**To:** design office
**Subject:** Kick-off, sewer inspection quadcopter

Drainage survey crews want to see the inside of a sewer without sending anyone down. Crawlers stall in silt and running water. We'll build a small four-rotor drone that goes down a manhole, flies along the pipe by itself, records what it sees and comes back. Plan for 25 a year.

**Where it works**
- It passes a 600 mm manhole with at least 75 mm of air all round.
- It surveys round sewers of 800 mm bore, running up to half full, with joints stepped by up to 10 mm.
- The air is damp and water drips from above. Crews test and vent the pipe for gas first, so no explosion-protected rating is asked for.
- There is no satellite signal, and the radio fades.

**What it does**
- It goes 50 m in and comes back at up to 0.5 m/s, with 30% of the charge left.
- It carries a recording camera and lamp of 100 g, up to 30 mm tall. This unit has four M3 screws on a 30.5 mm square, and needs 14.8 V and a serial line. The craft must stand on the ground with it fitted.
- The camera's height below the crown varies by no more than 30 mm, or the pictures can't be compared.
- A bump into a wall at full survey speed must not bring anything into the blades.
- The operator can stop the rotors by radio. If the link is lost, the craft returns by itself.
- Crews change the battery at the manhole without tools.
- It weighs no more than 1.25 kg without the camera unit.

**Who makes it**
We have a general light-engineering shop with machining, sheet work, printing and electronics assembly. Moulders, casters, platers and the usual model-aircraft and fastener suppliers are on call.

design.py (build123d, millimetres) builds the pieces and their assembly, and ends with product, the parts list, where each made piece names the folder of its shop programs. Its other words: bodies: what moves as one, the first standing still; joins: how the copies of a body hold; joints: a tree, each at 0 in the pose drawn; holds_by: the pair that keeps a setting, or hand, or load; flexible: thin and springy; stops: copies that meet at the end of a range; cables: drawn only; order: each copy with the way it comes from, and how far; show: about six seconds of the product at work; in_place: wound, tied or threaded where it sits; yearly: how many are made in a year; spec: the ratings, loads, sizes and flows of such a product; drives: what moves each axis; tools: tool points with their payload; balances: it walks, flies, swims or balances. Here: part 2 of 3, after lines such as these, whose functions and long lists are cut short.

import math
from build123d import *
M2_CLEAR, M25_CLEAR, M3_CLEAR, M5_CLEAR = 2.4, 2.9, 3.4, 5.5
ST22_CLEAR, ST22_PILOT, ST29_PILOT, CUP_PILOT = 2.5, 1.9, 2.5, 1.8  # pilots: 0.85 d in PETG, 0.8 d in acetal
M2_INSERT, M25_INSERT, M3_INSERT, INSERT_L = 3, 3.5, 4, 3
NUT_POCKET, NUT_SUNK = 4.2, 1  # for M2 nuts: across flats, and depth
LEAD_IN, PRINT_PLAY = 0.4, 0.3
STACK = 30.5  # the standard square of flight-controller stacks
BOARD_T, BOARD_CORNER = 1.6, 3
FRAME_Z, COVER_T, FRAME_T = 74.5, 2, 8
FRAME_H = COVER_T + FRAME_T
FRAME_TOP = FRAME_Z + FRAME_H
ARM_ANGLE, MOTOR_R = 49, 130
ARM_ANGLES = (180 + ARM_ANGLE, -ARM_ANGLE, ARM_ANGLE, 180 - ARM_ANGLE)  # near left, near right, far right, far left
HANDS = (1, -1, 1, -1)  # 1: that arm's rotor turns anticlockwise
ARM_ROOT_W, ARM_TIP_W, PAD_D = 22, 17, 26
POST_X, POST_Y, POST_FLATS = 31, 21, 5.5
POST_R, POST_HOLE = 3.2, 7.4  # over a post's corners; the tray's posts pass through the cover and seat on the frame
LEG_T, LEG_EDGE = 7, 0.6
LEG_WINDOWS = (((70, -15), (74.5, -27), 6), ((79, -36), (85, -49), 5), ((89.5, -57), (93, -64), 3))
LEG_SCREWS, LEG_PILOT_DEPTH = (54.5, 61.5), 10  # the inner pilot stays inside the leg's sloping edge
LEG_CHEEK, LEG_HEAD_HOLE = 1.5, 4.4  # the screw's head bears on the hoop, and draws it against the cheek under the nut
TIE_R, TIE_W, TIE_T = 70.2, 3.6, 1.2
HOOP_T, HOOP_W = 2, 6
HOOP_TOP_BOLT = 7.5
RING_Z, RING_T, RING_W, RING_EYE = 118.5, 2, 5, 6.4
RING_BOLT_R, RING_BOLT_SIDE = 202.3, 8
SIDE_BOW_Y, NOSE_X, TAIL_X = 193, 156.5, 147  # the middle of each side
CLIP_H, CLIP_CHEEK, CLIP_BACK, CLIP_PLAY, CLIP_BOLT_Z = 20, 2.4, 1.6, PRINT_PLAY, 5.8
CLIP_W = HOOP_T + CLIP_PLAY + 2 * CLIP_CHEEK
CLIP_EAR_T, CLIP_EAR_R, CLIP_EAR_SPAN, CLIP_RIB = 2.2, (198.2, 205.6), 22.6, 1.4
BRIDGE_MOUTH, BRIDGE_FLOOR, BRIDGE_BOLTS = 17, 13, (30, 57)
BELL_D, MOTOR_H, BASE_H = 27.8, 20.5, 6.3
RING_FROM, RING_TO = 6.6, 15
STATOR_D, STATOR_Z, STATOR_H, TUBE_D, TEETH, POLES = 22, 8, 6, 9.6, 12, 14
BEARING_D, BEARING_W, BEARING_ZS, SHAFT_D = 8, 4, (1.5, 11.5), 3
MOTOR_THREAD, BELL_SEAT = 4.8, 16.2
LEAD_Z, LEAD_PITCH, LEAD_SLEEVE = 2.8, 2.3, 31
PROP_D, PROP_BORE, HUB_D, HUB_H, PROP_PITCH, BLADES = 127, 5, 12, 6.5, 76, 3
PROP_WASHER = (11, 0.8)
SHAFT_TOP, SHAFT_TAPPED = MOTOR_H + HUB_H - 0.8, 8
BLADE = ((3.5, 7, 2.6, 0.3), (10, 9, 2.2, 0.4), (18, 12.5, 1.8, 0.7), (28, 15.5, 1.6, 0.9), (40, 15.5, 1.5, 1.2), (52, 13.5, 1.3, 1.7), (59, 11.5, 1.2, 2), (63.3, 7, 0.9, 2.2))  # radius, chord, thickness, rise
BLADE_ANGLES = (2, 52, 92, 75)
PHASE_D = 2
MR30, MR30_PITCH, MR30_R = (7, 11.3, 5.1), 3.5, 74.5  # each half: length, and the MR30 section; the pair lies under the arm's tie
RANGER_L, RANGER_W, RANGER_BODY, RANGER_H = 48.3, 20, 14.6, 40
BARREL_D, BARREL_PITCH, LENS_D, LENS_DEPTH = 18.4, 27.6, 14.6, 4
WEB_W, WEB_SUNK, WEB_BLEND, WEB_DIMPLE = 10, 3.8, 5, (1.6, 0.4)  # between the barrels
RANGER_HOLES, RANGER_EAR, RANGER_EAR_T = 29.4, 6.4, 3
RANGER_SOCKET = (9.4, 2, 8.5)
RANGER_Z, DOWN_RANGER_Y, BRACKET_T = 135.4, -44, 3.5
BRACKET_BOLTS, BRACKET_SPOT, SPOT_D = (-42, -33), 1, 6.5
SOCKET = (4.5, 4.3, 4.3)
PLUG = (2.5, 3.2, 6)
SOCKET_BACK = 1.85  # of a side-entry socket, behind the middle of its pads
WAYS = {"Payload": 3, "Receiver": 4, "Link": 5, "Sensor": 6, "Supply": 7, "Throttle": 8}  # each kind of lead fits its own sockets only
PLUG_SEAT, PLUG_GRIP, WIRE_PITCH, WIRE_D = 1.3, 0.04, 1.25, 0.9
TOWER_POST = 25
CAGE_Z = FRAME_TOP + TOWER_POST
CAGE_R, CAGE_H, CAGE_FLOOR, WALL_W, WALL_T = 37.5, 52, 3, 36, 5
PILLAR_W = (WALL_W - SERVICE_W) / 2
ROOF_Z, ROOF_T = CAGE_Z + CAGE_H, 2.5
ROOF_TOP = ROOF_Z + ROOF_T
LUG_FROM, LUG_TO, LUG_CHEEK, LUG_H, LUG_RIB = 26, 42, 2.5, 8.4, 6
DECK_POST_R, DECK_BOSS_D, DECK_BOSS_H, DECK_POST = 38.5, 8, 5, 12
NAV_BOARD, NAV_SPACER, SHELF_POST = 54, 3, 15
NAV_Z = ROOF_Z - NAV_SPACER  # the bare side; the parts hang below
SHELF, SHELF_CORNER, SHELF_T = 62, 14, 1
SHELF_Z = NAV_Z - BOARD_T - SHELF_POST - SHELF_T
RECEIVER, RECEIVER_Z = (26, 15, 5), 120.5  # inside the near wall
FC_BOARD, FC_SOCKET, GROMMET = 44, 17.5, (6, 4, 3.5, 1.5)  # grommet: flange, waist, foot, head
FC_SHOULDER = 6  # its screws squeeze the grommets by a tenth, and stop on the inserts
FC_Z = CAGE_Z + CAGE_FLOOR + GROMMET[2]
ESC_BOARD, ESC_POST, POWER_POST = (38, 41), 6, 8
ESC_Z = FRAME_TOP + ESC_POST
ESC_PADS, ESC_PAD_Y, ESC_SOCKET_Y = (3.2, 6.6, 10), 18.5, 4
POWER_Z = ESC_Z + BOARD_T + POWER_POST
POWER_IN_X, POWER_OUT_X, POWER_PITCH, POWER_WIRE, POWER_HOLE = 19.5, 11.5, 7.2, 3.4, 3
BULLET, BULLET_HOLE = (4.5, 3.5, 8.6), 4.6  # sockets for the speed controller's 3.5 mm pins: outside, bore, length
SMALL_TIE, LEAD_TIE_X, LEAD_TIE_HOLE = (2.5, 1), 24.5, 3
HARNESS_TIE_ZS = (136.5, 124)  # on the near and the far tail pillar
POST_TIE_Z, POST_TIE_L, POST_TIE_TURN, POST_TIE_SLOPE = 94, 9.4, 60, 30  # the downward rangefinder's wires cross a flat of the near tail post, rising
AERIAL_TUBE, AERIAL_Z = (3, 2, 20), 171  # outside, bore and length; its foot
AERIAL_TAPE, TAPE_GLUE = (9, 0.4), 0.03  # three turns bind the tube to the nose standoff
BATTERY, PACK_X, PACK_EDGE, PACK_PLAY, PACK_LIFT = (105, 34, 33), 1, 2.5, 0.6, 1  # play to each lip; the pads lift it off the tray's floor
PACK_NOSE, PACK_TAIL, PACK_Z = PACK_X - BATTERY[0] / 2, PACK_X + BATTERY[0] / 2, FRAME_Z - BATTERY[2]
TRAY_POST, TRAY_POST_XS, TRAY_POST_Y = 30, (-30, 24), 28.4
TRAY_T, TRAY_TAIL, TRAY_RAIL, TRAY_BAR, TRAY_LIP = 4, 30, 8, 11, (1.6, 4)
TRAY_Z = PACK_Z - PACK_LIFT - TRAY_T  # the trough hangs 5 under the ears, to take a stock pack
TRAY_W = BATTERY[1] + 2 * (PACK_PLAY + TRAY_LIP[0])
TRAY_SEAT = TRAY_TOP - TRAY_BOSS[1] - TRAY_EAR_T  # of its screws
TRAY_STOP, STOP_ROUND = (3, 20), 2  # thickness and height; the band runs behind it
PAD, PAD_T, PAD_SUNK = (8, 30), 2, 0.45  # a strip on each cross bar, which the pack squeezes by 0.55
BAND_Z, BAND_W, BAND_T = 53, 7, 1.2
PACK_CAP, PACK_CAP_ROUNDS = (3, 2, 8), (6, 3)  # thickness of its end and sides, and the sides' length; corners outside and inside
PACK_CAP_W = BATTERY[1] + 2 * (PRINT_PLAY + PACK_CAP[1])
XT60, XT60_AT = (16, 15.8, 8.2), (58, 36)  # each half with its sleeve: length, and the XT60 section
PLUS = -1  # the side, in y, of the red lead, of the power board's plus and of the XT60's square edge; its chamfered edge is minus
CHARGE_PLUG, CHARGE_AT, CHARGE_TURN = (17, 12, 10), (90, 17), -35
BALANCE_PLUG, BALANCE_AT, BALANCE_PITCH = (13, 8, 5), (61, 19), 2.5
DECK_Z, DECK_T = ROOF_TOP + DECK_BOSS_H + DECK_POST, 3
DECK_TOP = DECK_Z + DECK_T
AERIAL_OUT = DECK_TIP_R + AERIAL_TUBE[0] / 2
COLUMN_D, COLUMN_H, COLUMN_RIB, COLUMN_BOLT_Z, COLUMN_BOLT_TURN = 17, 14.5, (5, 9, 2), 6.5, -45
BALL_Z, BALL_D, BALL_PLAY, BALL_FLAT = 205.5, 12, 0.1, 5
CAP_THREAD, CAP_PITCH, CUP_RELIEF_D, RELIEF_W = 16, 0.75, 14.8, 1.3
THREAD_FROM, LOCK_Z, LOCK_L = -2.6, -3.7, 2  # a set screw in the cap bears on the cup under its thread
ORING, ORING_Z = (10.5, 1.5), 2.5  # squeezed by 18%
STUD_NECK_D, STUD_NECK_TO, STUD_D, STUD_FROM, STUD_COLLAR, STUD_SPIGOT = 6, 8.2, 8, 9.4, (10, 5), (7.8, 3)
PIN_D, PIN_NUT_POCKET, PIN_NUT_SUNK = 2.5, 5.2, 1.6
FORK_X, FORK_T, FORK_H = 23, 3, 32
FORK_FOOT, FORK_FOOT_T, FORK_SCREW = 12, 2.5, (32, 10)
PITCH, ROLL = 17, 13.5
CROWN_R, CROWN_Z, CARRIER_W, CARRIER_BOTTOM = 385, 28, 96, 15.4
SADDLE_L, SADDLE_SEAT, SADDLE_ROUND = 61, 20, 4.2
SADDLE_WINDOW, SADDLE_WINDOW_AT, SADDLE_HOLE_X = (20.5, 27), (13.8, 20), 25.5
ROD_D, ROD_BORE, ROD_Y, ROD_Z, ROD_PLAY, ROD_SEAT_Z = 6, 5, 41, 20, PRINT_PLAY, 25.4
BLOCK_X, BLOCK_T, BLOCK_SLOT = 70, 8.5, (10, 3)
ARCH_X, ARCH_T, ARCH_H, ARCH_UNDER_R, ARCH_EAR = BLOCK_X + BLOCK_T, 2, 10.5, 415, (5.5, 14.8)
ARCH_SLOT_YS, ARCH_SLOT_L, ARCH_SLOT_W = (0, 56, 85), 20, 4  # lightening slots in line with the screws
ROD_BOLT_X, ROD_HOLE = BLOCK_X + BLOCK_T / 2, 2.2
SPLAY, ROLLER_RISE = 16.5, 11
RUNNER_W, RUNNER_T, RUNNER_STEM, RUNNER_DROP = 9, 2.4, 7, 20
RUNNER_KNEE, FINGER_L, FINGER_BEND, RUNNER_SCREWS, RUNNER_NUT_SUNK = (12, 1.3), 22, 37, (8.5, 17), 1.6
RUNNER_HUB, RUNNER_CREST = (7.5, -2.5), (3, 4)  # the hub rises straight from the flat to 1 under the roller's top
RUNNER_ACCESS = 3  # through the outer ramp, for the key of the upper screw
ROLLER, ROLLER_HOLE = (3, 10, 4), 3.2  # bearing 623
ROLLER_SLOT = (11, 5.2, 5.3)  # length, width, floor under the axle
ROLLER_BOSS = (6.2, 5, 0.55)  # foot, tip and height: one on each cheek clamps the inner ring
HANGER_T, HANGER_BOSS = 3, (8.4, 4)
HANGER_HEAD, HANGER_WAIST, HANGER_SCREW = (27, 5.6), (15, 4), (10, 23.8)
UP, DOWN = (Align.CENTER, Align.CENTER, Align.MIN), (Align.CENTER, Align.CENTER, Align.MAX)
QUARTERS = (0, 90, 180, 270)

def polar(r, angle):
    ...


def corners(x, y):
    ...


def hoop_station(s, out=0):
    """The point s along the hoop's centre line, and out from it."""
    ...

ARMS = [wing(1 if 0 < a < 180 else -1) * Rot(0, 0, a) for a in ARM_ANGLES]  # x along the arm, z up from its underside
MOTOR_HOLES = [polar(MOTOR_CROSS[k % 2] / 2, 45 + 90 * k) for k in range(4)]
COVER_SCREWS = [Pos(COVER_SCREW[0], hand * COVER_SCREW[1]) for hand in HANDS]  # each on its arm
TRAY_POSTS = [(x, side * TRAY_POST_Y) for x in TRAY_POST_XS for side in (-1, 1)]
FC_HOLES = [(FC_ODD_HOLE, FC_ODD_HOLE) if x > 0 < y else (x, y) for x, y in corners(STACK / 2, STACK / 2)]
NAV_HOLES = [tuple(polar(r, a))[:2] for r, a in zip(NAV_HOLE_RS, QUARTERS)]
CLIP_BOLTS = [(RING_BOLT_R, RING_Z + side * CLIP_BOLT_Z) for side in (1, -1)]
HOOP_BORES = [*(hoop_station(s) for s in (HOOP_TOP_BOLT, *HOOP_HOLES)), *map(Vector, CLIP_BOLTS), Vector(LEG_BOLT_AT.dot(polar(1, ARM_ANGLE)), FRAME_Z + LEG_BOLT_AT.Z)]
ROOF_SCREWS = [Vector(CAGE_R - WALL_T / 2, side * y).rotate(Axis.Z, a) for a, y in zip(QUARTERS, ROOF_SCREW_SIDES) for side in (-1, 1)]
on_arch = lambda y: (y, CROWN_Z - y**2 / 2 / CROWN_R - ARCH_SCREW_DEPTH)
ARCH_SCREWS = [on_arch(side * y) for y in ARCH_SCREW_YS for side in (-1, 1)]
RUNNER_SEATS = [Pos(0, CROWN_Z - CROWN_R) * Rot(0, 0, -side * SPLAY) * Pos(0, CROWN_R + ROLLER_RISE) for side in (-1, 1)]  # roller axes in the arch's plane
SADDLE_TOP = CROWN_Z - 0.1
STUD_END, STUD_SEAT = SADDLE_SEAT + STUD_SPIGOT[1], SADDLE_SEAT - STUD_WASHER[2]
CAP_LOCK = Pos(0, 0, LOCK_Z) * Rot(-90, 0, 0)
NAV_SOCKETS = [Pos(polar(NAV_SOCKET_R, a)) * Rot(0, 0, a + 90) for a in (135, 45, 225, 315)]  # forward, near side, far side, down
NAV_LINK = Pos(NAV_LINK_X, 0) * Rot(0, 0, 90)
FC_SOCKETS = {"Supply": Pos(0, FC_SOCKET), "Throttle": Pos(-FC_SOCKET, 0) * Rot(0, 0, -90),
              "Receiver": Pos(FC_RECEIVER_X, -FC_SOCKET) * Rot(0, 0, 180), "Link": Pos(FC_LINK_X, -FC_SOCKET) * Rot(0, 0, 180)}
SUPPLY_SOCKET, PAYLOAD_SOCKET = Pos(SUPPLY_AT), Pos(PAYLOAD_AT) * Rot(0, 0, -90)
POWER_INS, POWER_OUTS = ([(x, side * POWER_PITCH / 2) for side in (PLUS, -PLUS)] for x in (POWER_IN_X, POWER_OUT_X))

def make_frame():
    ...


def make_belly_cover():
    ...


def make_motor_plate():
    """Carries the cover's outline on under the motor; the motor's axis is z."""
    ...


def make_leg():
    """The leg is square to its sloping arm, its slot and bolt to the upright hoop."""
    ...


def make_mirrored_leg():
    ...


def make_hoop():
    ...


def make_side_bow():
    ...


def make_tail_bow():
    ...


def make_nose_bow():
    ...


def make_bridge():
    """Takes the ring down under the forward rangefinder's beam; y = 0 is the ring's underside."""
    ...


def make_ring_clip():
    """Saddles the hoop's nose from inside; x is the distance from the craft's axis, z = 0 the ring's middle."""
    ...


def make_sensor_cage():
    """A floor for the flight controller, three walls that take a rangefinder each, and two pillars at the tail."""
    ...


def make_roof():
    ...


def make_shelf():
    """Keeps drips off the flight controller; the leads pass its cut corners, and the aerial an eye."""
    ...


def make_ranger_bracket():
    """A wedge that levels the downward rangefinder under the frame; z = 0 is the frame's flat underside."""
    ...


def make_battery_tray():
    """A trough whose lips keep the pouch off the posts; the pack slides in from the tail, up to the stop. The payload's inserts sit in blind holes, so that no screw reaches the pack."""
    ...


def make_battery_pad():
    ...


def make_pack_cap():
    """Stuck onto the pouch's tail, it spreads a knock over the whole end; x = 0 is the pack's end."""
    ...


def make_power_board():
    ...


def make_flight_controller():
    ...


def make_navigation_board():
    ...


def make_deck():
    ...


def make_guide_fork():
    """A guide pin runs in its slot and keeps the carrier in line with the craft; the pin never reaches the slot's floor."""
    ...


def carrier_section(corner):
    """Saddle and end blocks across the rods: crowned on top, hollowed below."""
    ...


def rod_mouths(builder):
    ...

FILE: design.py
def make_saddle():
    section = carrier_section(SADDLE_ROUND)
    with BuildPart() as saddle:
        extrude(section, amount=SADDLE_L / 2, both=True)
        chamfer(rod_mouths(saddle), LEAD_IN)
        with BuildSketch():
            with Locations(*corners(*SADDLE_WINDOW_AT)):
                RectangleRounded(*SADDLE_WINDOW, 1.5)
        extrude(amount=CROWN_Z, mode=Mode.SUBTRACT)
        with Locations((0, ROD_Y, ROD_SEAT_Z), (0, -ROD_Y, ROD_SEAT_Z)):
            Hole(M2_CLEAR / 2)
            Cylinder(2.3, 2, align=UP, mode=Mode.SUBTRACT)
        with Locations(*((x, y, ROD_Z) for x, y in corners(SADDLE_HOLE_X, ROD_Y))):
            Cylinder(1.7, CROWN_Z, align=UP, mode=Mode.SUBTRACT)
        with Locations((0, 0, SADDLE_TOP)):
            CounterSinkHole(M5_CLEAR / 2, 5.6, counter_sink_angle=90)
        Cylinder((STUD_SPIGOT[0] + PRINT_PLAY) / 2, STUD_END + 0.4, align=UP, mode=Mode.SUBTRACT)
        chamfer([e for e in saddle.edges() if (e.center() - (0, 0, SADDLE_SEAT)).length < STUD_D / 2 + 0.3 and e.bounding_box().max.Z < SADDLE_SEAT + 0.1], LEAD_IN)
        with Locations(*(Pos(x, y, HANGER_SCREW[1]) * Rot(0, 90, 0) for x, y in corners(SADDLE_L / 2, HANGER_SCREW[0]))):
            Cylinder(ST22_PILOT / 2, 14, mode=Mode.SUBTRACT)
    return saddle.part


def make_end_block():
    section = carrier_section(1)
    with BuildPart() as block:
        extrude(section, amount=BLOCK_T / 2, both=True)
        chamfer(rod_mouths(block), LEAD_IN)
        with BuildSketch(Plane.YZ):
            with Locations(*ARCH_SCREWS):
                Circle(ST22_PILOT / 2)
            with Locations((0, (SADDLE_SEAT + CROWN_Z) / 2)):
                RectangleRounded(*BLOCK_SLOT, 1)
        extrude(amount=BLOCK_T, both=True, mode=Mode.SUBTRACT)
        with Locations((0, ROD_Y, ROD_SEAT_Z), (0, -ROD_Y, ROD_SEAT_Z)):
            Hole(M2_CLEAR / 2)
            Cylinder(2.3, 2, align=UP, mode=Mode.SUBTRACT)
    return block.part


def make_rod():
    with BuildPart() as rod:
        with BuildSketch(Plane.YZ):
            Circle(ROD_D / 2)
            Circle(ROD_BORE / 2, mode=Mode.SUBTRACT)
        extrude(amount=ARCH_X, both=True)
        with GridLocations(ROD_BOLT_X, 0, 3, 1):
            Hole(ROD_HOLE / 2)
    return rod.part


def make_arch():
    centre = Vector(0, CROWN_Z - CROWN_R)
    with BuildPart() as arch:
        with BuildSketch():
            with Locations(centre):
                Circle(CROWN_R)
            with Locations((0, CROWN_Z - ARCH_H - ARCH_UNDER_R)):
                Circle(ARCH_UNDER_R, mode=Mode.SUBTRACT)
            Polygon(centre, *(centre + polar(2 * CROWN_R, 90 + s * SPLAY) for s in (-1, 1)), align=None, mode=Mode.INTERSECT)
            with Locations(*RUNNER_SEATS), Locations((0, ARCH_EAR[0] - ROLLER_RISE)):
                RectangleRounded(RUNNER_W, ARCH_EAR[1], 1.5, align=(Align.CENTER, Align.MAX))
            with Locations(*ARCH_SCREWS, *((seat * Pos(0, -down)).position for seat in RUNNER_SEATS for down in RUNNER_SCREWS)):
                Circle(ST22_CLEAR / 2, mode=Mode.SUBTRACT)
            for y in sorted({side * y for y in ARCH_SLOT_YS for side in (-1, 1)}):
                a, b = (Vector(on_arch(y + end * ARCH_SLOT_L / 2)) for end in (-1, 1))
                SlotCenterPoint((a + b) / 2, b, ARCH_SLOT_W, mode=Mode.SUBTRACT)
        extrude(amount=ARCH_T)
    return arch.part


def make_runner():
    """Holds a roller between two ramps that lead it over the pipe's joints; the roller's axis is z."""
    knee = Vector(RUNNER_KNEE)
    tip = knee + polar(FINGER_L, -FINGER_BEND)
    hub = [(RUNNER_STEM / 2, RUNNER_HUB[1]), (RUNNER_HUB[0], knee.Y - RUNNER_T / 2), (RUNNER_HUB[0], knee.Y + RUNNER_T / 2), RUNNER_CREST]
    length, width, floor = ROLLER_SLOT
    screws = [Plane((-RUNNER_STEM / 2, -down, 0), x_dir=(0, 0, 1), z_dir=(1, 0, 0)) for down in RUNNER_SCREWS]
    with BuildPart() as runner:
        with BuildSketch() as side:
            SlotCenterPoint((0, knee.Y), knee, RUNNER_T)
            for s in (1, -1):
                SlotCenterPoint((s * (knee.X + tip.X) / 2, (knee.Y + tip.Y) / 2), (s * tip.X, tip.Y), RUNNER_T)
            Polygon(*hub, *((-x, y) for x, y in hub[::-1]), align=None)
            Rectangle(RUNNER_STEM, RUNNER_DROP, align=(Align.CENTER, Align.MAX))
            fillet([v for v in side.vertices() if abs(v.X) < RUNNER_HUB[0] + 1 and v.Y > 1 - RUNNER_DROP], 3)
        extrude(amount=RUNNER_W / 2, both=True)
        with BuildSketch(Plane.XZ.offset(floor)):
            RectangleRounded(length, width, 0.8)
        extrude(amount=-length, mode=Mode.SUBTRACT)
        with Locations(Pos(0, 0, -width / 2), Pos(0, 0, width / 2) * Rot(180, 0, 0)):
            Cone(ROLLER_BOSS[0] / 2, ROLLER_BOSS[1] / 2, ROLLER_BOSS[2], align=UP)
        Hole(ROLLER_HOLE / 2)
        with Locations(*screws):
            Cylinder(M2_CLEAR / 2, RUNNER_STEM, align=UP, mode=Mode.SUBTRACT)
        with BuildSketch(*screws):
            RegularPolygon(NUT_POCKET / 2, 6, major_radius=False)
        extrude(amount=RUNNER_NUT_SUNK, mode=Mode.SUBTRACT)
        with Locations(screws[0].offset(knee.X + RUNNER_STEM / 2)):
            Cylinder(RUNNER_ACCESS / 2, FINGER_L, align=UP, mode=Mode.SUBTRACT)
    return runner.part


def make_pin_hanger():
    """Hangs from the saddle's end and holds a guide pin on the line through the ball."""
    side, height = HANGER_SCREW
    edge = [(HANGER_BOSS[0] / 2 - 0.6, -2), (HANGER_WAIST[0] / 2, HANGER_WAIST[1]), (HANGER_HEAD[0] / 2 - 1, height - 2)]
    with BuildPart() as hanger:
        with BuildSketch():
            Polygon(*edge, *((-x, y) for x, y in edge[::-1]), align=None)
            with Locations((0, height)):
                RectangleRounded(*HANGER_HEAD, 2)
            with Locations((side, height), (-side, height)):
                Circle(ST22_CLEAR / 2, mode=Mode.SUBTRACT)
        extrude(amount=HANGER_T)
        Cylinder(HANGER_BOSS[0] / 2, HANGER_BOSS[1], align=UP)
        Hole((PIN_D + PRINT_PLAY) / 2)
        with BuildSketch():
            RegularPolygon(PIN_NUT_POCKET / 2, 6, major_radius=False)
        extrude(amount=PIN_NUT_SUNK, mode=Mode.SUBTRACT)
    return hanger.part


# ---------------------------------------------------------------- bought: motor and propeller
def make_motor_base():
    with BuildPart() as base:
        with BuildSketch(Plane.XZ):
            Polygon((0, 0), (12.5, 0), (13.5, 3), (13.5, BASE_H), (12.5, BASE_H), (12.5, MOTOR_THREAD), (TUBE_D / 2, MOTOR_THREAD), (TUBE_D / 2, BEARING_ZS[1] + BEARING_W), (0, BEARING_ZS[1] + BEARING_W), align=None)
        revolve(axis=Axis.Z)
        with BuildSketch(Plane.XY.offset(1.4)):
            with PolarLocations(BELL_D / 2, 4):
                Circle(6.6)  # air windows between the four feet
        extrude(amount=MOTOR_THREAD - 1.4, mode=Mode.SUBTRACT)
        with BuildSketch(Plane.YZ.offset(-LEAD_SLEEVE)):
            with Locations((0, LEAD_Z)):
                SlotCenterToCenter(2 * LEAD_PITCH, PHASE_D + 1.6)  # the sleeve round the three leads
        extrude(amount=LEAD_SLEEVE - 7)
        with Locations(*(Pos(-LEAD_SLEEVE, k * LEAD_PITCH, LEAD_Z) * Rot(0, 90, 0) for k in (-1, 0, 1))):
            Cylinder(PHASE_D / 2 + 0.05, LEAD_SLEEVE - 9, align=UP, mode=Mode.SUBTRACT)
        with Locations(*MOTOR_HOLES):
            Cylinder(1.5, MOTOR_THREAD, align=UP, mode=Mode.SUBTRACT)
        Hole(BEARING_D / 2 - 1)
        Cylinder(BEARING_D / 2, BEARING_ZS[0] + BEARING_W, align=UP, mode=Mode.SUBTRACT)
        with Locations((0, 0, BEARING_ZS[1])):
            Cylinder(BEARING_D / 2, BEARING_W, align=UP, mode=Mode.SUBTRACT)
    return base.part


def make_motor_stator():
    with BuildPart() as core:
        with BuildSketch(Plane.XY.offset(STATOR_Z)):
            Circle(STATOR_D / 2)
            Circle(STATOR_D / 2 - 0.8, mode=Mode.SUBTRACT)
            with PolarLocations(STATOR_D / 2, TEETH, 180 / TEETH):
                Rectangle(3, 1.2, mode=Mode.SUBTRACT)
            with PolarLocations(8, TEETH):
                Rectangle(5, 1.4)
            Circle(6)
            Circle(TUBE_D / 2, mode=Mode.SUBTRACT)
        extrude(amount=STATOR_H)
    return core.part


def make_motor_coils():
    with BuildPart() as coils:
        with BuildSketch(*(Plane(polar(6.3, k * 360 / TEETH) + (0, 0, STATOR_Z + STATOR_H / 2), x_dir=(0, 0, 1), z_dir=polar(1, k * 360 / TEETH)) for k in range(TEETH))):
            SlotOverall(STATOR_H + 3, 3.1)
            Rectangle(STATOR_H, 1.4, mode=Mode.SUBTRACT)
        extrude(amount=3.7)
        with BuildSketch(Plane.XY.offset(STATOR_Z - 2)):
            Circle(8)
            Circle(6.5, mode=Mode.SUBTRACT)  # the wire from coil to coil
        extrude(amount=1)
    return coils.part


def make_motor_bearing():
    with BuildPart() as bearing:
        Cylinder(BEARING_D / 2, BEARING_W, align=UP)
        Hole(SHAFT_D / 2 + 0.02)
        with BuildSketch(Plane.XY, Plane.XY.offset(BEARING_W - 0.3)):
            Circle(BEARING_D / 2 - 0.7)
            Circle(SHAFT_D / 2 + 0.7, mode=Mode.SUBTRACT)  # shields
        extrude(amount=0.3, mode=Mode.SUBTRACT)
    return bearing.part


def make_motor_flux_ring():
    with BuildPart() as ring:
        with BuildSketch(Plane.XY.offset(RING_FROM)):
            Circle(BELL_D / 2)
            Circle(BELL_D / 2 - 1, mode=Mode.SUBTRACT)
        extrude(amount=RING_TO - RING_FROM)
    return ring.part


def make_motor_magnets():
    with BuildPart() as magnets:
        with BuildSketch(Plane.XY.offset(STATOR_Z - 0.5)):
            Circle(BELL_D / 2 - 1)
            Circle(STATOR_D / 2 + 0.3, mode=Mode.SUBTRACT)
            with PolarLocations(STATOR_D / 2, POLES):
                Rectangle(3.2, 1, mode=Mode.SUBTRACT)
        extrude(amount=STATOR_H + 1)
    return magnets.part


def make_motor_bell():
    with BuildPart() as bell:
        with BuildSketch(Plane.XZ):
            Polygon((BELL_D / 2 - 1, RING_TO), (BELL_D / 2, RING_TO), (BELL_D / 2, RING_TO + 2), (6, MOTOR_H - 0.8), (6, MOTOR_H), (PROP_BORE / 2, MOTOR_H), (PROP_BORE / 2, BELL_SEAT),
                    (4.5, BELL_SEAT), (5, MOTOR_H - 2), (BELL_D / 2 - 1, RING_TO + 1.1), align=None)
        revolve(axis=Axis.Z)
        with BuildSketch() as vents:
            with PolarLocations(9.4, 6):
                Trapezoid(9, 5.6, 65, rotation=90)
            fillet(vents.vertices(), 1.2)
        extrude(amount=MOTOR_H, mode=Mode.SUBTRACT)
    return bell.part


def make_motor_shaft():
    over_bearing = BEARING_ZS[1] + BEARING_W + 0.05
    with BuildPart() as shaft:
        with Locations((0, 0, 0.3)):
            Cylinder(SHAFT_D / 2, over_bearing, align=UP)
        with Locations((0, 0, BEARING_ZS[0] - 0.05)):
            Cylinder(2.6, 0.6, align=DOWN)  # retaining clip
        with Locations((0, 0, over_bearing)):
            Cylinder(3.2, BELL_SEAT - over_bearing, align=UP)  # the bell's seat
        with Locations((0, 0, SHAFT_TOP)):
            Cylinder(PROP_BORE / 2, SHAFT_TOP - over_bearing, align=DOWN)
            Cylinder(1.5, SHAFT_TAPPED, align=DOWN, mode=Mode.SUBTRACT)  # tapped M3
    return shaft.part


def blade_section(radius, chord, thick, lift, hand):
    """A cambered aerofoil across the blade, set at the pitch angle of its radius."""
    angle = min(math.degrees(math.atan2(PROP_PITCH, 2 * math.pi * radius)), 30)
    camber = 0.03 * chord
    point = lambda along, up: Vector(radius, along * chord, up).rotate(Axis.X, angle)
    nose, back, heel, tail, belly, chin = (Vector(p.X, hand * p.Y, p.Z + HUB_H / 2 + lift) for p in (
        point(0.45, 0.2 - camber), point(0, thick / 2), point(-0.55, 0.15 - camber), point(-0.55, -0.15 - camber), point(0, -thick / 2), point(0.45, -0.2 - camber)))
    return Wire([Edge.make_three_point_arc(nose, back, heel), Edge.make_line(heel, tail), Edge.make_three_point_arc(tail, belly, chin), Edge.make_line(chin, nose)])


def propeller(hand):
    """hand: 1 lifts when it turns anticlockwise, seen from above."""
    blade = Solid.make_loft([blade_section(*row, hand) for row in BLADE])
    with BuildPart() as prop:
        Cylinder(HUB_D / 2, HUB_H, align=UP)
        with Locations(*(Rot(0, 0, k * 360 / BLADES) for k in range(BLADES))):
            add(blade)
        Hole(PROP_BORE / 2 + 0.02)
    return prop.part


def make_propeller_ccw():
    return propeller(1)


def make_propeller_cw():
    return propeller(-1)


# ---------------------------------------------------------------- bought: sensors and electrics
def gh_size(shell, ways):
    return shell[0] + (ways - 1) * WIRE_PITCH, *shell[1:]


def make_rangefinder():
    with BuildPart() as housing:
        with BuildSketch():
            RectangleRounded(RANGER_W, RANGER_L, 1)
        extrude(amount=RANGER_BODY)
        with BuildSketch():
            with GridLocations(0, RANGER_HOLES, 1, 2):
                SlotCenterToCenter(RANGER_HOLES, RANGER_EAR)
            with GridLocations(RANGER_HOLES, RANGER_HOLES, 2, 2):
                Circle(M25_CLEAR / 2, mode=Mode.SUBTRACT)
        extrude(amount=RANGER_EAR_T)
        with BuildSketch() as web:
            Rectangle(WEB_W, BARREL_PITCH)
            with GridLocations(0, BARREL_PITCH, 1, 2):
                Circle(BARREL_D / 2)
            fillet([v for v in web.vertices() if abs(v.Y) < BARREL_PITCH / 2 - 1], WEB_BLEND)
        extrude(amount=RANGER_H - WEB_SUNK)
        with Locations((0, 0, RANGER_H - WEB_SUNK)):
            Cylinder(WEB_DIMPLE[0] / 2, WEB_DIMPLE[1], align=DOWN, mode=Mode.SUBTRACT)
        with GridLocations(0, BARREL_PITCH, 1, 2):
            Cylinder(BARREL_D / 2, RANGER_H, align=UP)
        chamfer(housing.edges().group_by(Axis.Z)[-1], 0.5)
        with Locations((0, 0, RANGER_H)), GridLocations(0, BARREL_PITCH, 1, 2):
            Cylinder(LENS_D / 2, LENS_DEPTH, align=DOWN, mode=Mode.SUBTRACT)
            Cylinder(LENS_D / 2 - 1, RANGER_H - RANGER_BODY, align=DOWN, mode=Mode.SUBTRACT)
        with Locations(RANGER_PORT):
            Box(*gh_size(SOCKET, WAYS["Sensor"]), align=UP, mode=Mode.SUBTRACT)
    return housing.part


def make_lens():
    with BuildPart() as lens:
        with BuildSketch(Plane.XZ):
            with BuildLine():
                Polyline((0, 3), (0, 0), (LENS_D / 2, 0), (LENS_D / 2, 1.2))
                TangentArc((0, 3), (LENS_D / 2, 1.2), tangent=(1, 0))
            make_face()
        revolve(axis=Axis.Z)
    return lens.part


def gh_socket(ways):
    with BuildPart() as socket:
        Box(*gh_size(SOCKET, ways), align=UP)
        with Locations((0, 0, PLUG_SEAT)):
            Box(*gh_size(PLUG, ways), align=UP, mode=Mode.SUBTRACT)
            with Locations((0, PLUG[1] / 2)):
                Box(3, 0.6, PLUG[2], align=UP, mode=Mode.SUBTRACT)  # keyway
    return socket.part


def gh_plug(ways):
    with BuildPart() as plug:
        Box(gh_size(PLUG, ways)[0] + PLUG_GRIP, *PLUG[1:], align=UP)
        with Locations((0, PLUG[1] / 2)):
            Box(3, 0.6, PLUG[2], align=UP)  # key and latch
        with Locations((0, 0, PLUG[2])), GridLocations(WIRE_PITCH, 0, ways, 1):
            Box(1, 1, 1.5, align=DOWN, mode=Mode.SUBTRACT)
    return plug.part


def make_speed_controller():
    with BuildPart() as esc:
        with BuildSketch():
            RectangleRounded(*ESC_BOARD, 3)
            with GridLocations(STACK, STACK, 2, 2):
                Circle(1.6, mode=Mode.SUBTRACT)
        extrude(amount=BOARD_T)
        with GridLocations(0, 22, 1, 2), GridLocations(3.8, 4.2, 6, 2):
            Box(3.3, 3.3, 1, align=DOWN)  # 24 transistors
        with Locations((0, 0, BOARD_T)), GridLocations(11, 16, 2, 2):
            Box(5, 5, 1, align=UP)  # a controller for each motor
        with Locations(*((x, y, BOARD_T) for x, y in POWER_OUTS)):
            Cylinder(BULLET[1] / 2, POWER_POST, align=UP)  # supply pins
        chamfer(esc.edges().group_by(Axis.Z)[-1], 0.6)
    return esc.part


def make_receiver():
    with BuildPart() as receiver:
        Box(*RECEIVER, align=UP)
        fillet(receiver.edges().filter_by(Axis.Z), 1.5)
    return receiver.part


def make_grommet():
    flange, waist, foot, head = GROMMET
    with BuildPart() as grommet:
        Cylinder(flange / 2, foot, align=DOWN)
        Cylinder(waist / 2, BOARD_T, align=UP)
        with Locations((0, 0, BOARD_T)):
            Cylinder(flange / 2, head, align=UP)
        Hole(1.55)
    return grommet.part


def make_battery():
    with BuildPart() as pack:
        Box(*BATTERY, align=UP)
        fillet(pack.edges().filter_by(Axis.Z), POST_R)
        fillet(pack.edges().filter_by(Axis.Z, reverse=True), PACK_EDGE)
    return pack.part


def taut(rounds):
    """What a band encloses that is drawn tight round circles (x, y, radius), given by rising x, and their mirror images in y."""
    rounds = [*rounds, *((x, -y, r) for x, y, r in rounds[::-1] if y)]
    with BuildSketch() as inside:
        points = []
        for (*a, ra), (*b, rb) in zip(rounds, rounds[1:] + rounds[:1]):
            step = Vector(b) - Vector(a)
            out = step.normalized().rotate(Axis.Z, math.degrees(math.acos((ra - rb) / step.length)))
            points += [Vector(a) + out * ra, Vector(b) + out * rb]
        with BuildLine():
            for a, b, c in zip(points[0::2], points[1::2], points[2::2] + points[:1]):
                TangentArc(Line(a, b) @ 1, c, tangent=b - a)
        make_face()
    return inside.sketch


def make_battery_band():
    """Stretched round the tray's stop, the four posts and the cap on the pack's tail; it draws the pack against the stop with 13 N."""
    corner = PACK_CAP_ROUNDS[0]
    stop, tail = (PACK_NOSE - TRAY_STOP[0] + STOP_ROUND, TRAY_W / 2 - STOP_ROUND), (PACK_TAIL + PACK_CAP[0] - corner, PACK_CAP_W / 2 - corner)
    inside = taut([(*stop, STOP_ROUND), *((x, TRAY_POST_Y, POST_R) for x in TRAY_POST_XS), (*tail, corner)])
    with BuildPart() as band:
        with BuildSketch():
            add(inside)
            offset(amount=BAND_T)
            add(inside, mode=Mode.SUBTRACT)
        extrude(amount=BAND_W)
    return band.part


def xt60(male):
    """One half of the battery plug in its sleeve; the mating face is x = 0."""
    length, width, height = XT60
    with BuildPart() as half:
        Box(length, width, height, align=(Align.MAX if male else Align.MIN, Align.CENTER, Align.MIN))
        chamfer([e for e in half.edges().filter_by(Axis.X) if e.center().Y * PLUS < 0], 2.4)  # minus
        fillet([e for e in half.edges().filter_by(Axis.X) if e.center().Y * PLUS > 0], 1)  # plus
        with Locations(*(Pos(0, s * POWER_PITCH / 2, height / 2) * Rot(0, 90, 0) for s in (-1, 1))):
            Cylinder(1.75, 7, align=UP, mode=Mode.ADD if male else Mode.SUBTRACT)
    return half.part


def make_xt60_plug():
    return xt60(True)


def make_xt60_socket():
    return xt60(False)


def mr30(male):
    """One half of a motor's plug; the mating face is x = 0."""
    with BuildPart() as half:
        Box(*MR30, align=(Align.MIN if male else Align.MAX, Align.CENTER, Align.MIN))
        chamfer(half.edges().filter_by(Axis.X).group_by(Axis.Y)[0], 1)  # the keyed side
        fillet(half.edges().filter_by(Axis.X).group_by(Axis.Y)[-1], 2.4)
        with Locations(*(Pos(0, k * MR30_PITCH, MR30[2] / 2) * Rot(0, -90, 0) for k in (-1, 0, 1))):
            Cylinder(1, 4, align=UP, mode=Mode.ADD if male else Mode.SUBTRACT)
    return half.part


def make_charge_plug():
    with BuildPart() as plug:
        Box(*CHARGE_PLUG, align=UP)
        fillet(plug.edges(), 3)
    return plug.part


def make_balance_plug():
    with BuildPart() as plug:
        Box(*BALANCE_PLUG, align=UP)
        with Locations((0, 0, BALANCE_PLUG[2])), GridLocations(8, 0, 2, 1):
            Box(1, BALANCE_PLUG[1], 0.8, align=UP)  # keys
    return plug.part


def make_cable_tie():
    """Drawn round the arm and the motor's plug, and through the leg's upper window."""
    half = (ARM_ROOT_W + (ARM_TIP_W - ARM_ROOT_W) * (TIE_R - TIE_W / 2) / MOTOR_R) / 2 + 0.2
    low, top = LEG_WINDOWS[0][0][1] + 0.8, FRAME_H + MR30[2]
    right = [(LEG_T / 2 + 2, low), (half, -5), (half, FRAME_H + 1.2), (MR30[1] / 2 + 0.8, top)]
    with BuildPart() as tie:
        with BuildSketch() as loop:
            Polygon(*right, *((-x, y) for x, y in right[::-1]), align=None)
            inside = fillet([v for v in loop.vertices() if v.Y > low + 1], 5)
            offset(amount=TIE_T)
            add(inside, mode=Mode.SUBTRACT)
        extrude(amount=TIE_W / 2, both=True)
        with Locations((half - 1, top + 1.6)):
            head = Box(6.4, 4.6, 6.2, mode=Mode.PRIVATE)
        add(head.fillet(1, head.edges()))
    return tie.part


def small_tie(length, width):
    """Pulled tight round a bundle of that section; its head lies toward -y."""
    band, thick = SMALL_TIE
    with BuildPart() as tie:
        with BuildSketch():
            RectangleRounded(length + 2 * thick, width + 2 * thick, thick + 0.3)
            with Locations((0, -width / 2 - 2.2)):
                RectangleRounded(4.4, 3.6, 0.8)
            RectangleRounded(length, width, 0.3, mode=Mode.SUBTRACT)
        extrude(amount=band / 2, both=True)
    return tie.part


def make_lead_tie():
    """Round both battery leads and through the power board: a tug at the plug ends here, not on the solder."""
    return small_tie(POWER_PITCH + POWER_WIRE, BOARD_T + POWER_WIRE)


def make_harness_tie():
    """Holds the link's wires to the cage's near tail pillar, and the downward rangefinder's to the far one."""
    return small_tie(PILLAR_W + 0.3, WALL_T + 2 * WIRE_D)


def make_post_tie():
    """Aslant round a tower post and the downward rangefinder's wires, where they cross it."""
    return small_tie(POST_TIE_L, POST_FLATS + WIRE_D + 0.2)


def make_aerial_tape():
    """Wound round the deck's nose standoff and the aerial's tube, which leans on the deck's tip."""
    edges = [polar(POST_FLATS / math.sqrt(3), a) for a in (120, 60, 0)]
    inside = taut([(-AERIAL_OUT, 0, AERIAL_TUBE[0] / 2 + TAPE_GLUE), *((p.X, p.Y, TAPE_GLUE) for p in edges)])
    with BuildPart() as tape:
        with BuildSketch():
            add(inside)
            offset(amount=AERIAL_TAPE[1])
            add(inside, mode=Mode.SUBTRACT)
        extrude(amount=AERIAL_TAPE[0])
    return tape.part


# ---------------------------------------------------------------- bought: standard parts
HEADS = {  # head diameter, height, key
    ("cap", 2): (3.8, 2, 1.5), ("cap", 3): (5.5, 3, 2.5), ("button", 2.5): (4.7, 1.4, 1.5), ("button", 3): (5.7, 1.65, 2),
    ("pan", 2): (4, 1.6, 2), ("pan", 2.2): (4.2, 1.8, 2), ("pan", 2.9): (5.5, 2.4, 3),
}


def screw(kind, d, length, tapping=False):
    across, high, key = HEADS[kind, d]
    rim, top = {"cap": (0.9, 0.91), "button": (0.15, 0.45), "pan": (0.45, 0.6)}[kind]
    tip = (0.1 * d, 0.8 * d) if tapping else (0.38 * d, 0.12 * d)
    with BuildPart() as part:
        with BuildSketch(Plane.XZ):
            with BuildLine():
                Polyline((top * across / 2, high), (0, high), (0, -length), (tip[0], -length), (d / 2, tip[1] - length), (d / 2, 0), (across / 2, 0), (across / 2, rim * high))
                RadiusArc((across / 2, rim * high), (top * across / 2, high), -across / 2)
            make_face()
        revolve(axis=Axis.Z)
        with BuildSketch(Plane.XY.offset(high)):
            if kind == "pan":
                Rectangle(key, key / 4)
                Rectangle(key / 4, key)
            else:
                RegularPolygon(key / 2, 6, major_radius=False)
        extrude(amount=-0.55 * high, mode=Mode.SUBTRACT)
    return part.part


def make_stud_screw():
    with BuildPart() as part:
        Cone(2.5, 5.6, 3.1, align=DOWN)
        Cylinder(2.5, 12, align=DOWN)
        with BuildSketch():
            RegularPolygon(1.5, 6, major_radius=False)
        extrude(amount=-2.2, mode=Mode.SUBTRACT)
    return part.part


def make_lock_screw():
    with BuildPart() as part:
        Cylinder(1, LOCK_L, align=DOWN)
        chamfer(part.edges().group_by(Axis.Z)[0], 0.25)
        with BuildSketch():
            RegularPolygon(0.45, 6, major_radius=False)
        extrude(amount=-0.8, mode=Mode.SUBTRACT)
    return part.part


def nut(d, flats, high):
    with BuildPart() as part:
        with BuildSketch():
            RegularPolygon(flats / 2, 6, major_radius=False)
            Circle(d / 2, mode=Mode.SUBTRACT)
        extrude(amount=high)
    return part.part


def sleeve(outside, bore, length, align=UP):
    with BuildPart() as part:
        Cylinder(outside / 2, length, align=align)
        if bore:
            Hole(bore / 2)
    return part.part


def standoff(length):
    """Hexagonal, M3: a 6 mm stud below, a thread in the top."""
    with BuildPart() as part:
        with BuildSketch():
            RegularPolygon(POST_FLATS / 2, 6, major_radius=False)
        extrude(amount=length)
        Cylinder(1.5, 6, align=DOWN)
        with Locations((0, 0, length)):
            Cylinder(1.5, min(6, length - 1), align=DOWN, mode=Mode.SUBTRACT)
    return part.part


def make_roller():
    with BuildPart() as ring:
        Cylinder(ROLLER[1] / 2, ROLLER[2], align=UP)
        Hole(2.7)
        with Locations((0, 0, 0), (0, 0, ROLLER[2] - 0.3)):
            Cylinder(ROLLER[1] / 2 - 0.9, 0.3, align=UP, mode=Mode.SUBTRACT)  # shields
    return ring.part


def make_shoulder_screw():
    with BuildPart() as part:
        Cylinder(2.5, 2, align=UP)
        Cylinder(1.5, FC_SHOULDER, align=DOWN)
        Cylinder(1, FC_SHOULDER + INSERT_L, align=DOWN)
        with BuildSketch(Plane.XY.offset(2)):
            RegularPolygon(1, 6, major_radius=False)
        extrude(amount=-1.3, mode=Mode.SUBTRACT)
    return part.part

def make_oring():
    with BuildPart() as ring:
        Torus(sum(ORING) / 2, ORING[1] / 2)
    return ring.part


# ---------------------------------------------------------------- places
FLIP = Rot(180, 0, 0)
ON_FRAME = Pos(0, 0, FRAME_Z)
ARM_PLACES = [ON_FRAME * arm for arm in ARMS]
MOTORS = [arm * Pos(MOTOR_R, 0, FRAME_H) for arm in ARM_PLACES]
ROTORS = [motor * Rot(0, 0, blade - angle) for motor, blade, angle in zip(MOTORS, BLADE_ANGLES, ARM_ANGLES)]
LEGS = [arm * Rot(90, 0, 0) for arm in ARM_PLACES]
HOOPS = [Rot(0, 0, a) * Rot(90, 0, 0) for a in ARM_ANGLES]
CLIPS = [Pos(0, 0, RING_Z) * Rot(0, 0, a) for a in ARM_ANGLES]
RING = Pos(0, 0, RING_Z - RING_T / 2)
RANGER_PORT = Plane(RANGER_SOCKET, x_dir=(0, 1, 0), z_dir=(1, 0, 0)).offset(-3).location
RANGERS = [*(Plane(polar(CAGE_R, a) + (0, 0, RANGER_Z), x_dir=polar(1, a + 90), z_dir=polar(1, a)).location for a in (180, 270, 90)),
           Plane((0, DOWN_RANGER_Y, FRAME_Z - BRACKET_T), x_dir=(0, -1, 0), z_dir=(0, 0, -1)).location]  # forward, near side, far side, down
RANGER_BOLTS = [ranger * Pos(x, y) for ranger in RANGERS for x, y in corners(RANGER_HOLES / 2, RANGER_HOLES / 2)]
POSTS = [Pos(x, y) for x, y in corners(POST_X, POST_Y)]
STACKS = [Pos(x, y) for x, y in corners(STACK / 2, STACK / 2)]
FC_POSTS, NAV_POSTS, UNDER_POSTS = ([Pos(x, y) for x, y in holes] for holes in (FC_HOLES, NAV_HOLES, TRAY_POSTS))
DECK_POSTS = [Pos(polar(DECK_POST_R, a)) for a in QUARTERS]
NAV = Pos(0, 0, NAV_Z) * FLIP
LYING = Pos(0, 0, BOARD_T + SOCKET[1] / 2) * Rot(90, 0, 0) * Pos(0, 0, -SOCKET_BACK)  # a side-entry socket on its board
NAV_PORTS, NAV_LINK_PORT = [NAV * place * LYING for place in NAV_SOCKETS], NAV * NAV_LINK * LYING
FC_PORTS = {kind: Pos(0, 0, FC_Z + BOARD_T) * place for kind, place in FC_SOCKETS.items()}
POWER_PORT, PAYLOAD_PORT = Pos(0, 0, POWER_Z + BOARD_T) * SUPPLY_SOCKET, Pos(0, 0, POWER_Z) * PAYLOAD_SOCKET * LYING
ESC_PORT = Plane((SOCKET[2] - ESC_BOARD[0] / 2, ESC_SOCKET_Y, ESC_Z + BOARD_T + SOCKET[1] / 2), x_dir=(0, -1, 0), z_dir=(-1, 0, 0)).location
RANGER_PORTS = [ranger * RANGER_PORT for ranger in RANGERS]
PORTS = {"Sensor": [*NAV_PORTS, *RANGER_PORTS], "Link": [FC_PORTS["Link"], NAV_LINK_PORT], "Supply": [POWER_PORT, FC_PORTS["Supply"]],
         "Throttle": [ESC_PORT, FC_PORTS["Throttle"]], "Receiver": [FC_PORTS["Receiver"]]}
RECEIVER_PLACE = Pos(0, WALL_T - CAGE_R, RECEIVER_Z) * Rot(-90, 0, 0)
HARNESS_TIES = [Pos(CAGE_R - WALL_T / 2 + WIRE_D, side * (WALL_W - PILLAR_W) / 2, z) * Rot(0, 0, -90) for side, z in zip((-1, 1), HARNESS_TIE_ZS)]
POST_TIE = POSTS[1] * Pos(0, 0, POST_TIE_Z) * Rot(0, 0, POST_TIE_TURN)  # x: the wires' heading in plan
AERIAL_FOOT = Pos(-DECK_POST_R - AERIAL_OUT, 0, AERIAL_Z)
MOTOR_PLUGS = [arm * Pos(MR30_R, 0, FRAME_H) for arm in ARM_PLACES]
BALL = Pos(0, 0, BALL_Z)
CARRIER = BALL * Rot(0, PITCH, 0) * Rot(ROLL, 0, 0)
ENDS = [CARRIER * Rot(0, 0, a) for a in (180, 0)]  # nose, tail
ACROSS = Plane.YZ.location
ARCHES = [end * Pos(ARCH_X, 0) * ACROSS for end in ENDS]
RUNNER_FEET = [arch * seat for arch in ARCHES for seat in RUNNER_SEATS]
RUNNERS = [foot * Pos(0, 0, -RUNNER_STEM / 2) * Rot(0, -90, 0) for foot in RUNNER_FEET]
HANGERS = [end * Pos(SADDLE_L / 2, 0) * ACROSS for end in ENDS]
FORKS = [Pos(0, 0, DECK_TOP) * Rot(0, 0, a) for a in (180, 0)]
sided = lambda place, hand: place if hand > 0 else place * FLIP
# Bolts: the place of the middle of the grip, z toward the head, and the grip
HOOP_BOLTS = [(sided(hoop * Pos(hoop_station(HOOP_TOP_BOLT)), hand) * Pos(0, 0, NUT_SUNK / 2), HOOP_T + CLIP_PLAY + 2 * LUG_CHEEK - NUT_SUNK) for hoop, hand in zip(HOOPS, HANDS)]
LEG_BOLTS = [(sided(hoop * Pos(HOOP_BORES[-1]), -hand) * Pos(0, 0, -LEG_CHEEK / 2), HOOP_T + LEG_CHEEK) for hoop, hand in zip(HOOPS, HANDS)]
CLIP_BOLT_PLACES = [(sided(hoop * Pos(bolt) * Rot(0, 0, 90), hand * way), CLIP_W - 2 * NUT_SUNK) for hoop, hand, way in zip(HOOPS, HANDS, (-1, -1, 1, 1)) for bolt in CLIP_BOLTS]
RING_BOLTS = [(clip * Pos(RING_BOLT_R, side * RING_BOLT_SIDE, NUT_SUNK / 2) * Rot(0, 0, 90), RING_T + CLIP_PLAY + 2 * CLIP_EAR_T - NUT_SUNK) for clip in CLIPS for side in (-1, 1)]
BRIDGE_SCREWS = [RING * Pos(-NOSE_X, side * y, RING_T) for y in BRIDGE_BOLTS for side in (-1, 1)]
ROD_BOLTS = [(CARRIER * Pos(x, y, (ROD_SEAT_Z + CARRIER_BOTTOM) / 2), ROD_SEAT_Z - CARRIER_BOTTOM) for x in (0, -ROD_BOLT_X, ROD_BOLT_X) for y in (-ROD_Y, ROD_Y)]
PIN_BOLTS = [(hanger * Pos(0, 0, (HANGER_BOSS[1] + PIN_NUT_SUNK) / 2), HANGER_BOSS[1] - PIN_NUT_SUNK) for hanger in HANGERS]
RUNNER_GRIP = ARCH_T + RUNNER_STEM - RUNNER_NUT_SUNK
RUNNER_BOLTS = [(foot * Pos(0, -down, ARCH_T - RUNNER_GRIP / 2), RUNNER_GRIP) for foot in RUNNER_FEET for down in RUNNER_SCREWS]
ROLLER_BOLTS = [(sided(runner, side), RUNNER_W) for runner, side in zip(RUNNERS, (-1, -1, 1, 1))]  # all heads toward -y
heads = lambda bolts: [place * Pos(0, 0, grip / 2) for place, grip in bolts]
tails = lambda bolts: [place * Pos(0, 0, -grip / 2) * FLIP for place, grip in bolts]
at = lambda z: Pos(0, 0, z)
TIES = [arm * Pos(TIE_R, 0) * Rot(90, -90 * hand, 0) for arm, hand in zip(ARM_PLACES, HANDS)]
LEG_SCREW_PLACES = [arm * Pos(r, 0, FRAME_H) for arm in ARM_PLACES for r in LEG_SCREWS]
MOTOR_SCREWS = [motor * Pos(p.X, p.Y, -FRAME_H) * FLIP for motor in MOTORS for p in MOTOR_HOLES]
COVER_SCREW_PLACES = [arm * place * FLIP for arm, place in zip(ARM_PLACES, COVER_SCREWS)]
LOCK_SCREW = BALL * CAP_LOCK * at(CUP_RELIEF_D / 2 + LOCK_L)
CUP_SCREW = Rot(0, 0, COLUMN_BOLT_TURN) * Pos(COLUMN_D / 2 - 0.3, 0, DECK_TOP + COLUMN_BOLT_Z) * Rot(0, 90, 0)
ARCH_SCREW_PLACES = [arch * Pos(x, y, ARCH_T) for arch in ARCHES for x, y in ARCH_SCREWS]
HANGER_SCREWS = [hanger * Pos(side * HANGER_SCREW[0], HANGER_SCREW[1], HANGER_T) for hanger in HANGERS for side in (-1, 1)]
PLUGS = {kind: [port * at(PLUG_SEAT) for port in ports] for kind, ports in PORTS.items()}

if __name__ == "__main__":
    leg, mirrored_leg, motor_plate, pad = make_leg(), make_mirrored_leg(), make_motor_plate(), make_battery_pad()
    hoop, clip, side_bow, nose_bow, tie = make_hoop(), make_ring_clip(), make_side_bow(), make_nose_bow(), make_cable_tie()
    base, stator, coils, bearing = make_motor_base(), make_motor_stator(), make_motor_coils(), make_motor_bearing()
    flux_ring, magnets, bell, shaft = make_motor_flux_ring(), make_motor_magnets(), make_motor_bell(), make_motor_shaft()
    ccw, cw, prop_washer = make_propeller_ccw(), make_propeller_cw(), sleeve(PROP_WASHER[0], 3.2, PROP_WASHER[1])
    ranger, lens, grommet, motor_plug, motor_socket, bullet = make_rangefinder(), make_lens(), make_grommet(), mr30(True), mr30(False), sleeve(*BULLET, DOWN)
    socket, plug = {kind: gh_socket(ways) for kind, ways in WAYS.items()}, {kind: gh_plug(WAYS[kind]) for kind in PLUGS}
    fork, rod, block, arch, runner, hanger = make_guide_fork(), make_rod(), make_end_block(), make_arch(), make_runner(), make_pin_hanger()
    roller_inner, roller_outer = sleeve(5.2, ROLLER[0], ROLLER[2]), make_roller()
    shoulder_screw, cover_screw, harness_tie = make_shoulder_screw(), screw("button", 2.5, 10), make_harness_tie()
    cap_m3 = {length: screw("cap", 3, length) for length in (8, 10, 12, 14)}
    button_m3 = {length: screw("button", 3, length) for length in (6, 8, 12, 14)}
    pan_m2 = {length: screw("pan", 2, length) for length in (5, 6, 8, 12)}
    tapping = {length: screw("pan", 2.2, length, True) for length in (6.5, 9.5)}
    leg_screw, ranger_screw = screw("pan", 2.9, 19, True), screw("button", 2.5, 6)
    runner_screw, insert_m2, guide_pin, pin_nut = screw("cap", 2, 10), sleeve(M2_INSERT, 2, INSERT_L, DOWN), screw("button", PIN_D, 20), nut(PIN_D, 5, 2)
    nut_m2, nut_m3, shelf_post = nut(2, 4, 1.6), nut(3, 5.5, 2.4), nut(3, 5.5, SHELF_POST)
    insert_m25, insert_m3, deck_insert = sleeve(M25_INSERT, 2.5, INSERT_L, DOWN), sleeve(M3_INSERT, 3, INSERT_L, DOWN), sleeve(M3_INSERT, 3, 5, DOWN)
    tower_post, tray_post, nav_spacer = standoff(TOWER_POST), standoff(TRAY_POST), sleeve(6, 3.2, NAV_SPACER)
    esc_post, power_post, deck_post = standoff(ESC_POST), standoff(POWER_POST), standoff(DECK_POST)

    assembly = Compound(children=[
        ON_FRAME * make_frame(),  # Frame-1
        ON_FRAME * make_belly_cover(),  # Belly cover-1
        *[place * cover_screw for place in COVER_SCREW_PLACES],  # Cover screw
        *[place * leg for place in LEGS[0::2]],  # Leg
        *[place * mirrored_leg for place in LEGS[1::2]],  # Mirrored leg
        *[place * leg_screw for place in LEG_SCREW_PLACES],  # Leg screw
        *[place * tie for place in TIES],  # Cable tie
        *[place * base for place in MOTORS],  # Motor base
        *[place * stator for place in MOTORS],  # Motor stator
        *[place * coils for place in MOTORS],  # Motor coils
        *[place * at(z) * bearing for place in MOTORS for z in BEARING_ZS],  # Motor bearing
        *[place * flux_ring for place in ROTORS],  # Motor flux ring
        *[place * magnets for place in ROTORS],  # Motor magnets
        *[place * bell for place in ROTORS],  # Motor bell
        *[place * shaft for place in ROTORS[0::2]],  # Motor shaft
        *[place * shaft for place in ROTORS[1::2]],  # Left-hand motor shaft
        *[place * at(-FRAME_H) * motor_plate for place in MOTORS],  # Motor plate
        *[place * cap_m3[14] for place in MOTOR_SCREWS],  # Motor screw
        *[place * motor_plug for place in MOTOR_PLUGS],  # Motor plug
        *[place * motor_socket for place in MOTOR_PLUGS],  # Motor socket
        *[place * at(MOTOR_H) * ccw for place in ROTORS[0::2]],  # Propeller CCW
        *[place * at(MOTOR_H) * cw for place in ROTORS[1::2]],  # Propeller CW
        *[place * at(MOTOR_H + HUB_H) * prop_washer for place in ROTORS],  # Propeller washer
        *[place * at(MOTOR_H + HUB_H + PROP_WASHER[1]) * cap_m3[8] for place in ROTORS[0::2]],  # Propeller screw
        *[place * at(MOTOR_H + HUB_H + PROP_WASHER[1]) * cap_m3[8] for place in ROTORS[1::2]],  # Left-hand propeller screw
        ON_FRAME * make_ranger_bracket(),  # Rangefinder bracket-1
        *[Pos(0, y, FRAME_Z) * insert_m3 for y in BRACKET_BOLTS],  # Bracket insert
        *[Pos(0, y, FRAME_TOP - BRACKET_SPOT) * button_m3[12] for y in BRACKET_BOLTS],  # Bracket screw
        *[place * ranger for place in RANGERS],  # Rangefinder
        *[place * Pos(0, side * BARREL_PITCH / 2, RANGER_H - LENS_DEPTH) * lens for place in RANGERS for side in (-1, 1)],  # Rangefinder lens
        *[place * socket["Sensor"] for place in RANGER_PORTS],  # Rangefinder socket
        *[place * insert_m25 for place in RANGER_BOLTS],  # Rangefinder insert
        *[place * at(RANGER_EAR_T) * ranger_screw for place in RANGER_BOLTS],  # Rangefinder screw
        *[place * at(FRAME_Z + COVER_T) * FLIP * tray_post for place in UNDER_POSTS],  # Tray post
        at(TRAY_Z) * make_battery_tray(),  # Battery tray-1
        *[place * at(TRAY_Z) * FLIP * insert_m3 for place in STACKS],  # Payload insert
        *[place * at(TRAY_SEAT) * FLIP * cap_m3[10] for place in UNDER_POSTS],  # Tray screw
        *[Pos(x, 0, TRAY_Z + TRAY_T - PAD_SUNK) * pad for x in TRAY_POST_XS],  # Battery pad
        Pos(PACK_X, 0, PACK_Z) * make_battery(),  # Battery-1
        Pos(PACK_TAIL, 0, PACK_Z) * make_pack_cap(),  # Pack cap-1
        at(BAND_Z) * make_battery_band(),  # Battery band-1
        Pos(LEAD_TIE_X, 0, POWER_Z + (BOARD_T + POWER_WIRE) / 2) * ACROSS * make_lead_tie(),  # Lead tie-1
        Pos(XT60_AT) * make_xt60_plug(),  # Power plug-1
        Pos(XT60_AT) * make_xt60_socket(),  # Battery plug-1
        Pos(CHARGE_AT) * Rot(0, 0, CHARGE_TURN) * make_charge_plug(),  # Charge plug-1
        Pos(BALANCE_AT) * make_balance_plug(),  # Balance plug-1
        *[place * at(FRAME_TOP) * esc_post for place in STACKS],  # Controller standoff
        at(ESC_Z) * make_speed_controller(),  # Speed controller-1
        ESC_PORT * socket["Throttle"],  # Speed controller socket-1
        *[place * at(ESC_Z + BOARD_T) * power_post for place in STACKS],  # Power board standoff
        at(POWER_Z) * make_power_board(),  # Power board-1
        *[Pos(x, y, POWER_Z + BOARD_T) * bullet for x, y in POWER_OUTS],  # Bullet socket
        *[place * at(POWER_Z + BOARD_T) * button_m3[6] for place in STACKS],  # Power board screw
        *[place * at(FRAME_TOP) * tower_post for place in POSTS],  # Tower post
        at(CAGE_Z) * make_sensor_cage(),  # Sensor cage-1
        *[place * at(CAGE_Z + CAGE_FLOOR) * button_m3[8] for place in POSTS],  # Cage screw
        *[place * at(CAGE_Z + CAGE_FLOOR) * insert_m2 for place in FC_POSTS],  # Cage insert
        at(FC_Z) * make_flight_controller(),  # Flight controller-1
        *[place * at(FC_Z) * grommet for place in FC_POSTS],  # Grommet
        *[place * at(CAGE_Z + CAGE_FLOOR + FC_SHOULDER) * shoulder_screw for place in FC_POSTS],  # Flight controller screw
        at(ROOF_Z) * make_roof(),  # Roof-1
        *[Pos(p.X, p.Y, ROOF_TOP) * tapping[9.5] for p in ROOF_SCREWS],  # Roof screw
        *[place * at(NAV_Z) * nav_spacer for place in NAV_POSTS],  # Navigation board spacer
        NAV * make_navigation_board(),  # Navigation board-1
        *[place * at(ROOF_TOP) * button_m3[14] for place in NAV_POSTS],  # Navigation board screw
        *[place * at(SHELF_Z + SHELF_T) * shelf_post for place in NAV_POSTS],  # Shelf standoff
        at(SHELF_Z) * make_shelf(),  # Shelf-1
        *[place * at(SHELF_Z) * FLIP * button_m3[6] for place in NAV_POSTS],  # Shelf screw
        RECEIVER_PLACE * make_receiver(),  # Receiver-1
        *[place * socket["Sensor"] for place in NAV_PORTS],  # Sensor socket
        NAV_LINK_PORT * socket["Link"],  # Navigation link socket-1
        FC_PORTS["Link"] * socket["Link"],  # Link socket-1
        FC_PORTS["Receiver"] * socket["Receiver"],  # Receiver socket-1
        FC_PORTS["Throttle"] * socket["Throttle"],  # Throttle socket-1
        *[place * socket["Supply"] for place in PORTS["Supply"]],  # Supply socket
        PAYLOAD_PORT * socket["Payload"],  # Payload socket-1
        *[place * plug["Sensor"] for place in PLUGS["Sensor"]],  # Sensor plug
        *[place * plug["Link"] for place in PLUGS["Link"]],  # Link plug
        *[place * plug["Supply"] for place in PLUGS["Supply"]],  # Supply plug
        *[place * plug["Throttle"] for place in PLUGS["Throttle"]],  # Throttle plug
        *[place * plug["Receiver"] for place in PLUGS["Receiver"]],  # Receiver plug
        *[place * harness_tie for place in HARNESS_TIES],  # Harness tie
        POST_TIE * Rot(0, (90 - POST_TIE_SLOPE) / 2, 0) * Pos(0, -WIRE_D / 2 - 0.1) * make_post_tie(),  # Post tie-1
        *[place * at(-HOOP_T / 2) * hoop for place in HOOPS],  # Hoop
        *[place * pan_m2[8] for place in heads(HOOP_BOLTS)],  # Hoop screw
        *[place * nut_m2 for place in tails(HOOP_BOLTS)],  # Hoop nut
        *[place * pan_m2[6] for place in heads(LEG_BOLTS)],  # Hoop tail screw
        *[place * nut_m2 for place in tails(LEG_BOLTS)],  # Hoop tail nut
        *[place * clip for place in CLIPS],  # Ring clip
        *[place * pan_m2[8] for place in heads(CLIP_BOLT_PLACES)],  # Clip screw
        *[place * nut_m2 for place in tails(CLIP_BOLT_PLACES)],  # Clip nut
        *[RING * Rot(0, 0, a) * side_bow for a in (180, 0)],  # Side bow
        RING * make_tail_bow(),  # Tail bow-1
        *[place * nose_bow for place in (RING * Rot(0, 0, 180), RING * at(RING_T) * Rot(0, 180, 0))],  # Nose bow
        *[place * pan_m2[8] for place in heads(RING_BOLTS)],  # Ring screw
        *[place * nut_m2 for place in tails(RING_BOLTS)],  # Ring nut
        RING * Pos(-NOSE_X, 0) * ACROSS * make_bridge(),  # Bridge-1
        *[place * pan_m2[5] for place in BRIDGE_SCREWS],  # Bridge screw
        *[place * at(ROOF_TOP + DECK_BOSS_H) * deck_insert for place in DECK_POSTS],  # Roof insert
        *[place * at(ROOF_TOP + DECK_BOSS_H) * deck_post for place in DECK_POSTS],  # Deck standoff
        at(DECK_Z) * make_deck(),  # Deck-1
        *[place * at(DECK_TOP) * esc_post for place in DECK_POSTS],  # Deck thumb standoff
        AERIAL_FOOT * sleeve(*AERIAL_TUBE),  # Aerial tube-1
        DECK_POSTS[2] * at(AERIAL_Z) * make_aerial_tape(),  # Aerial tape-1
        *[place * Pos(FORK_X, 0) * fork for place in FORKS],  # Guide fork
        *[Pos(x, y, DECK_TOP) * insert_m2 for x, y in corners(*FORK_SCREW)],  # Deck insert
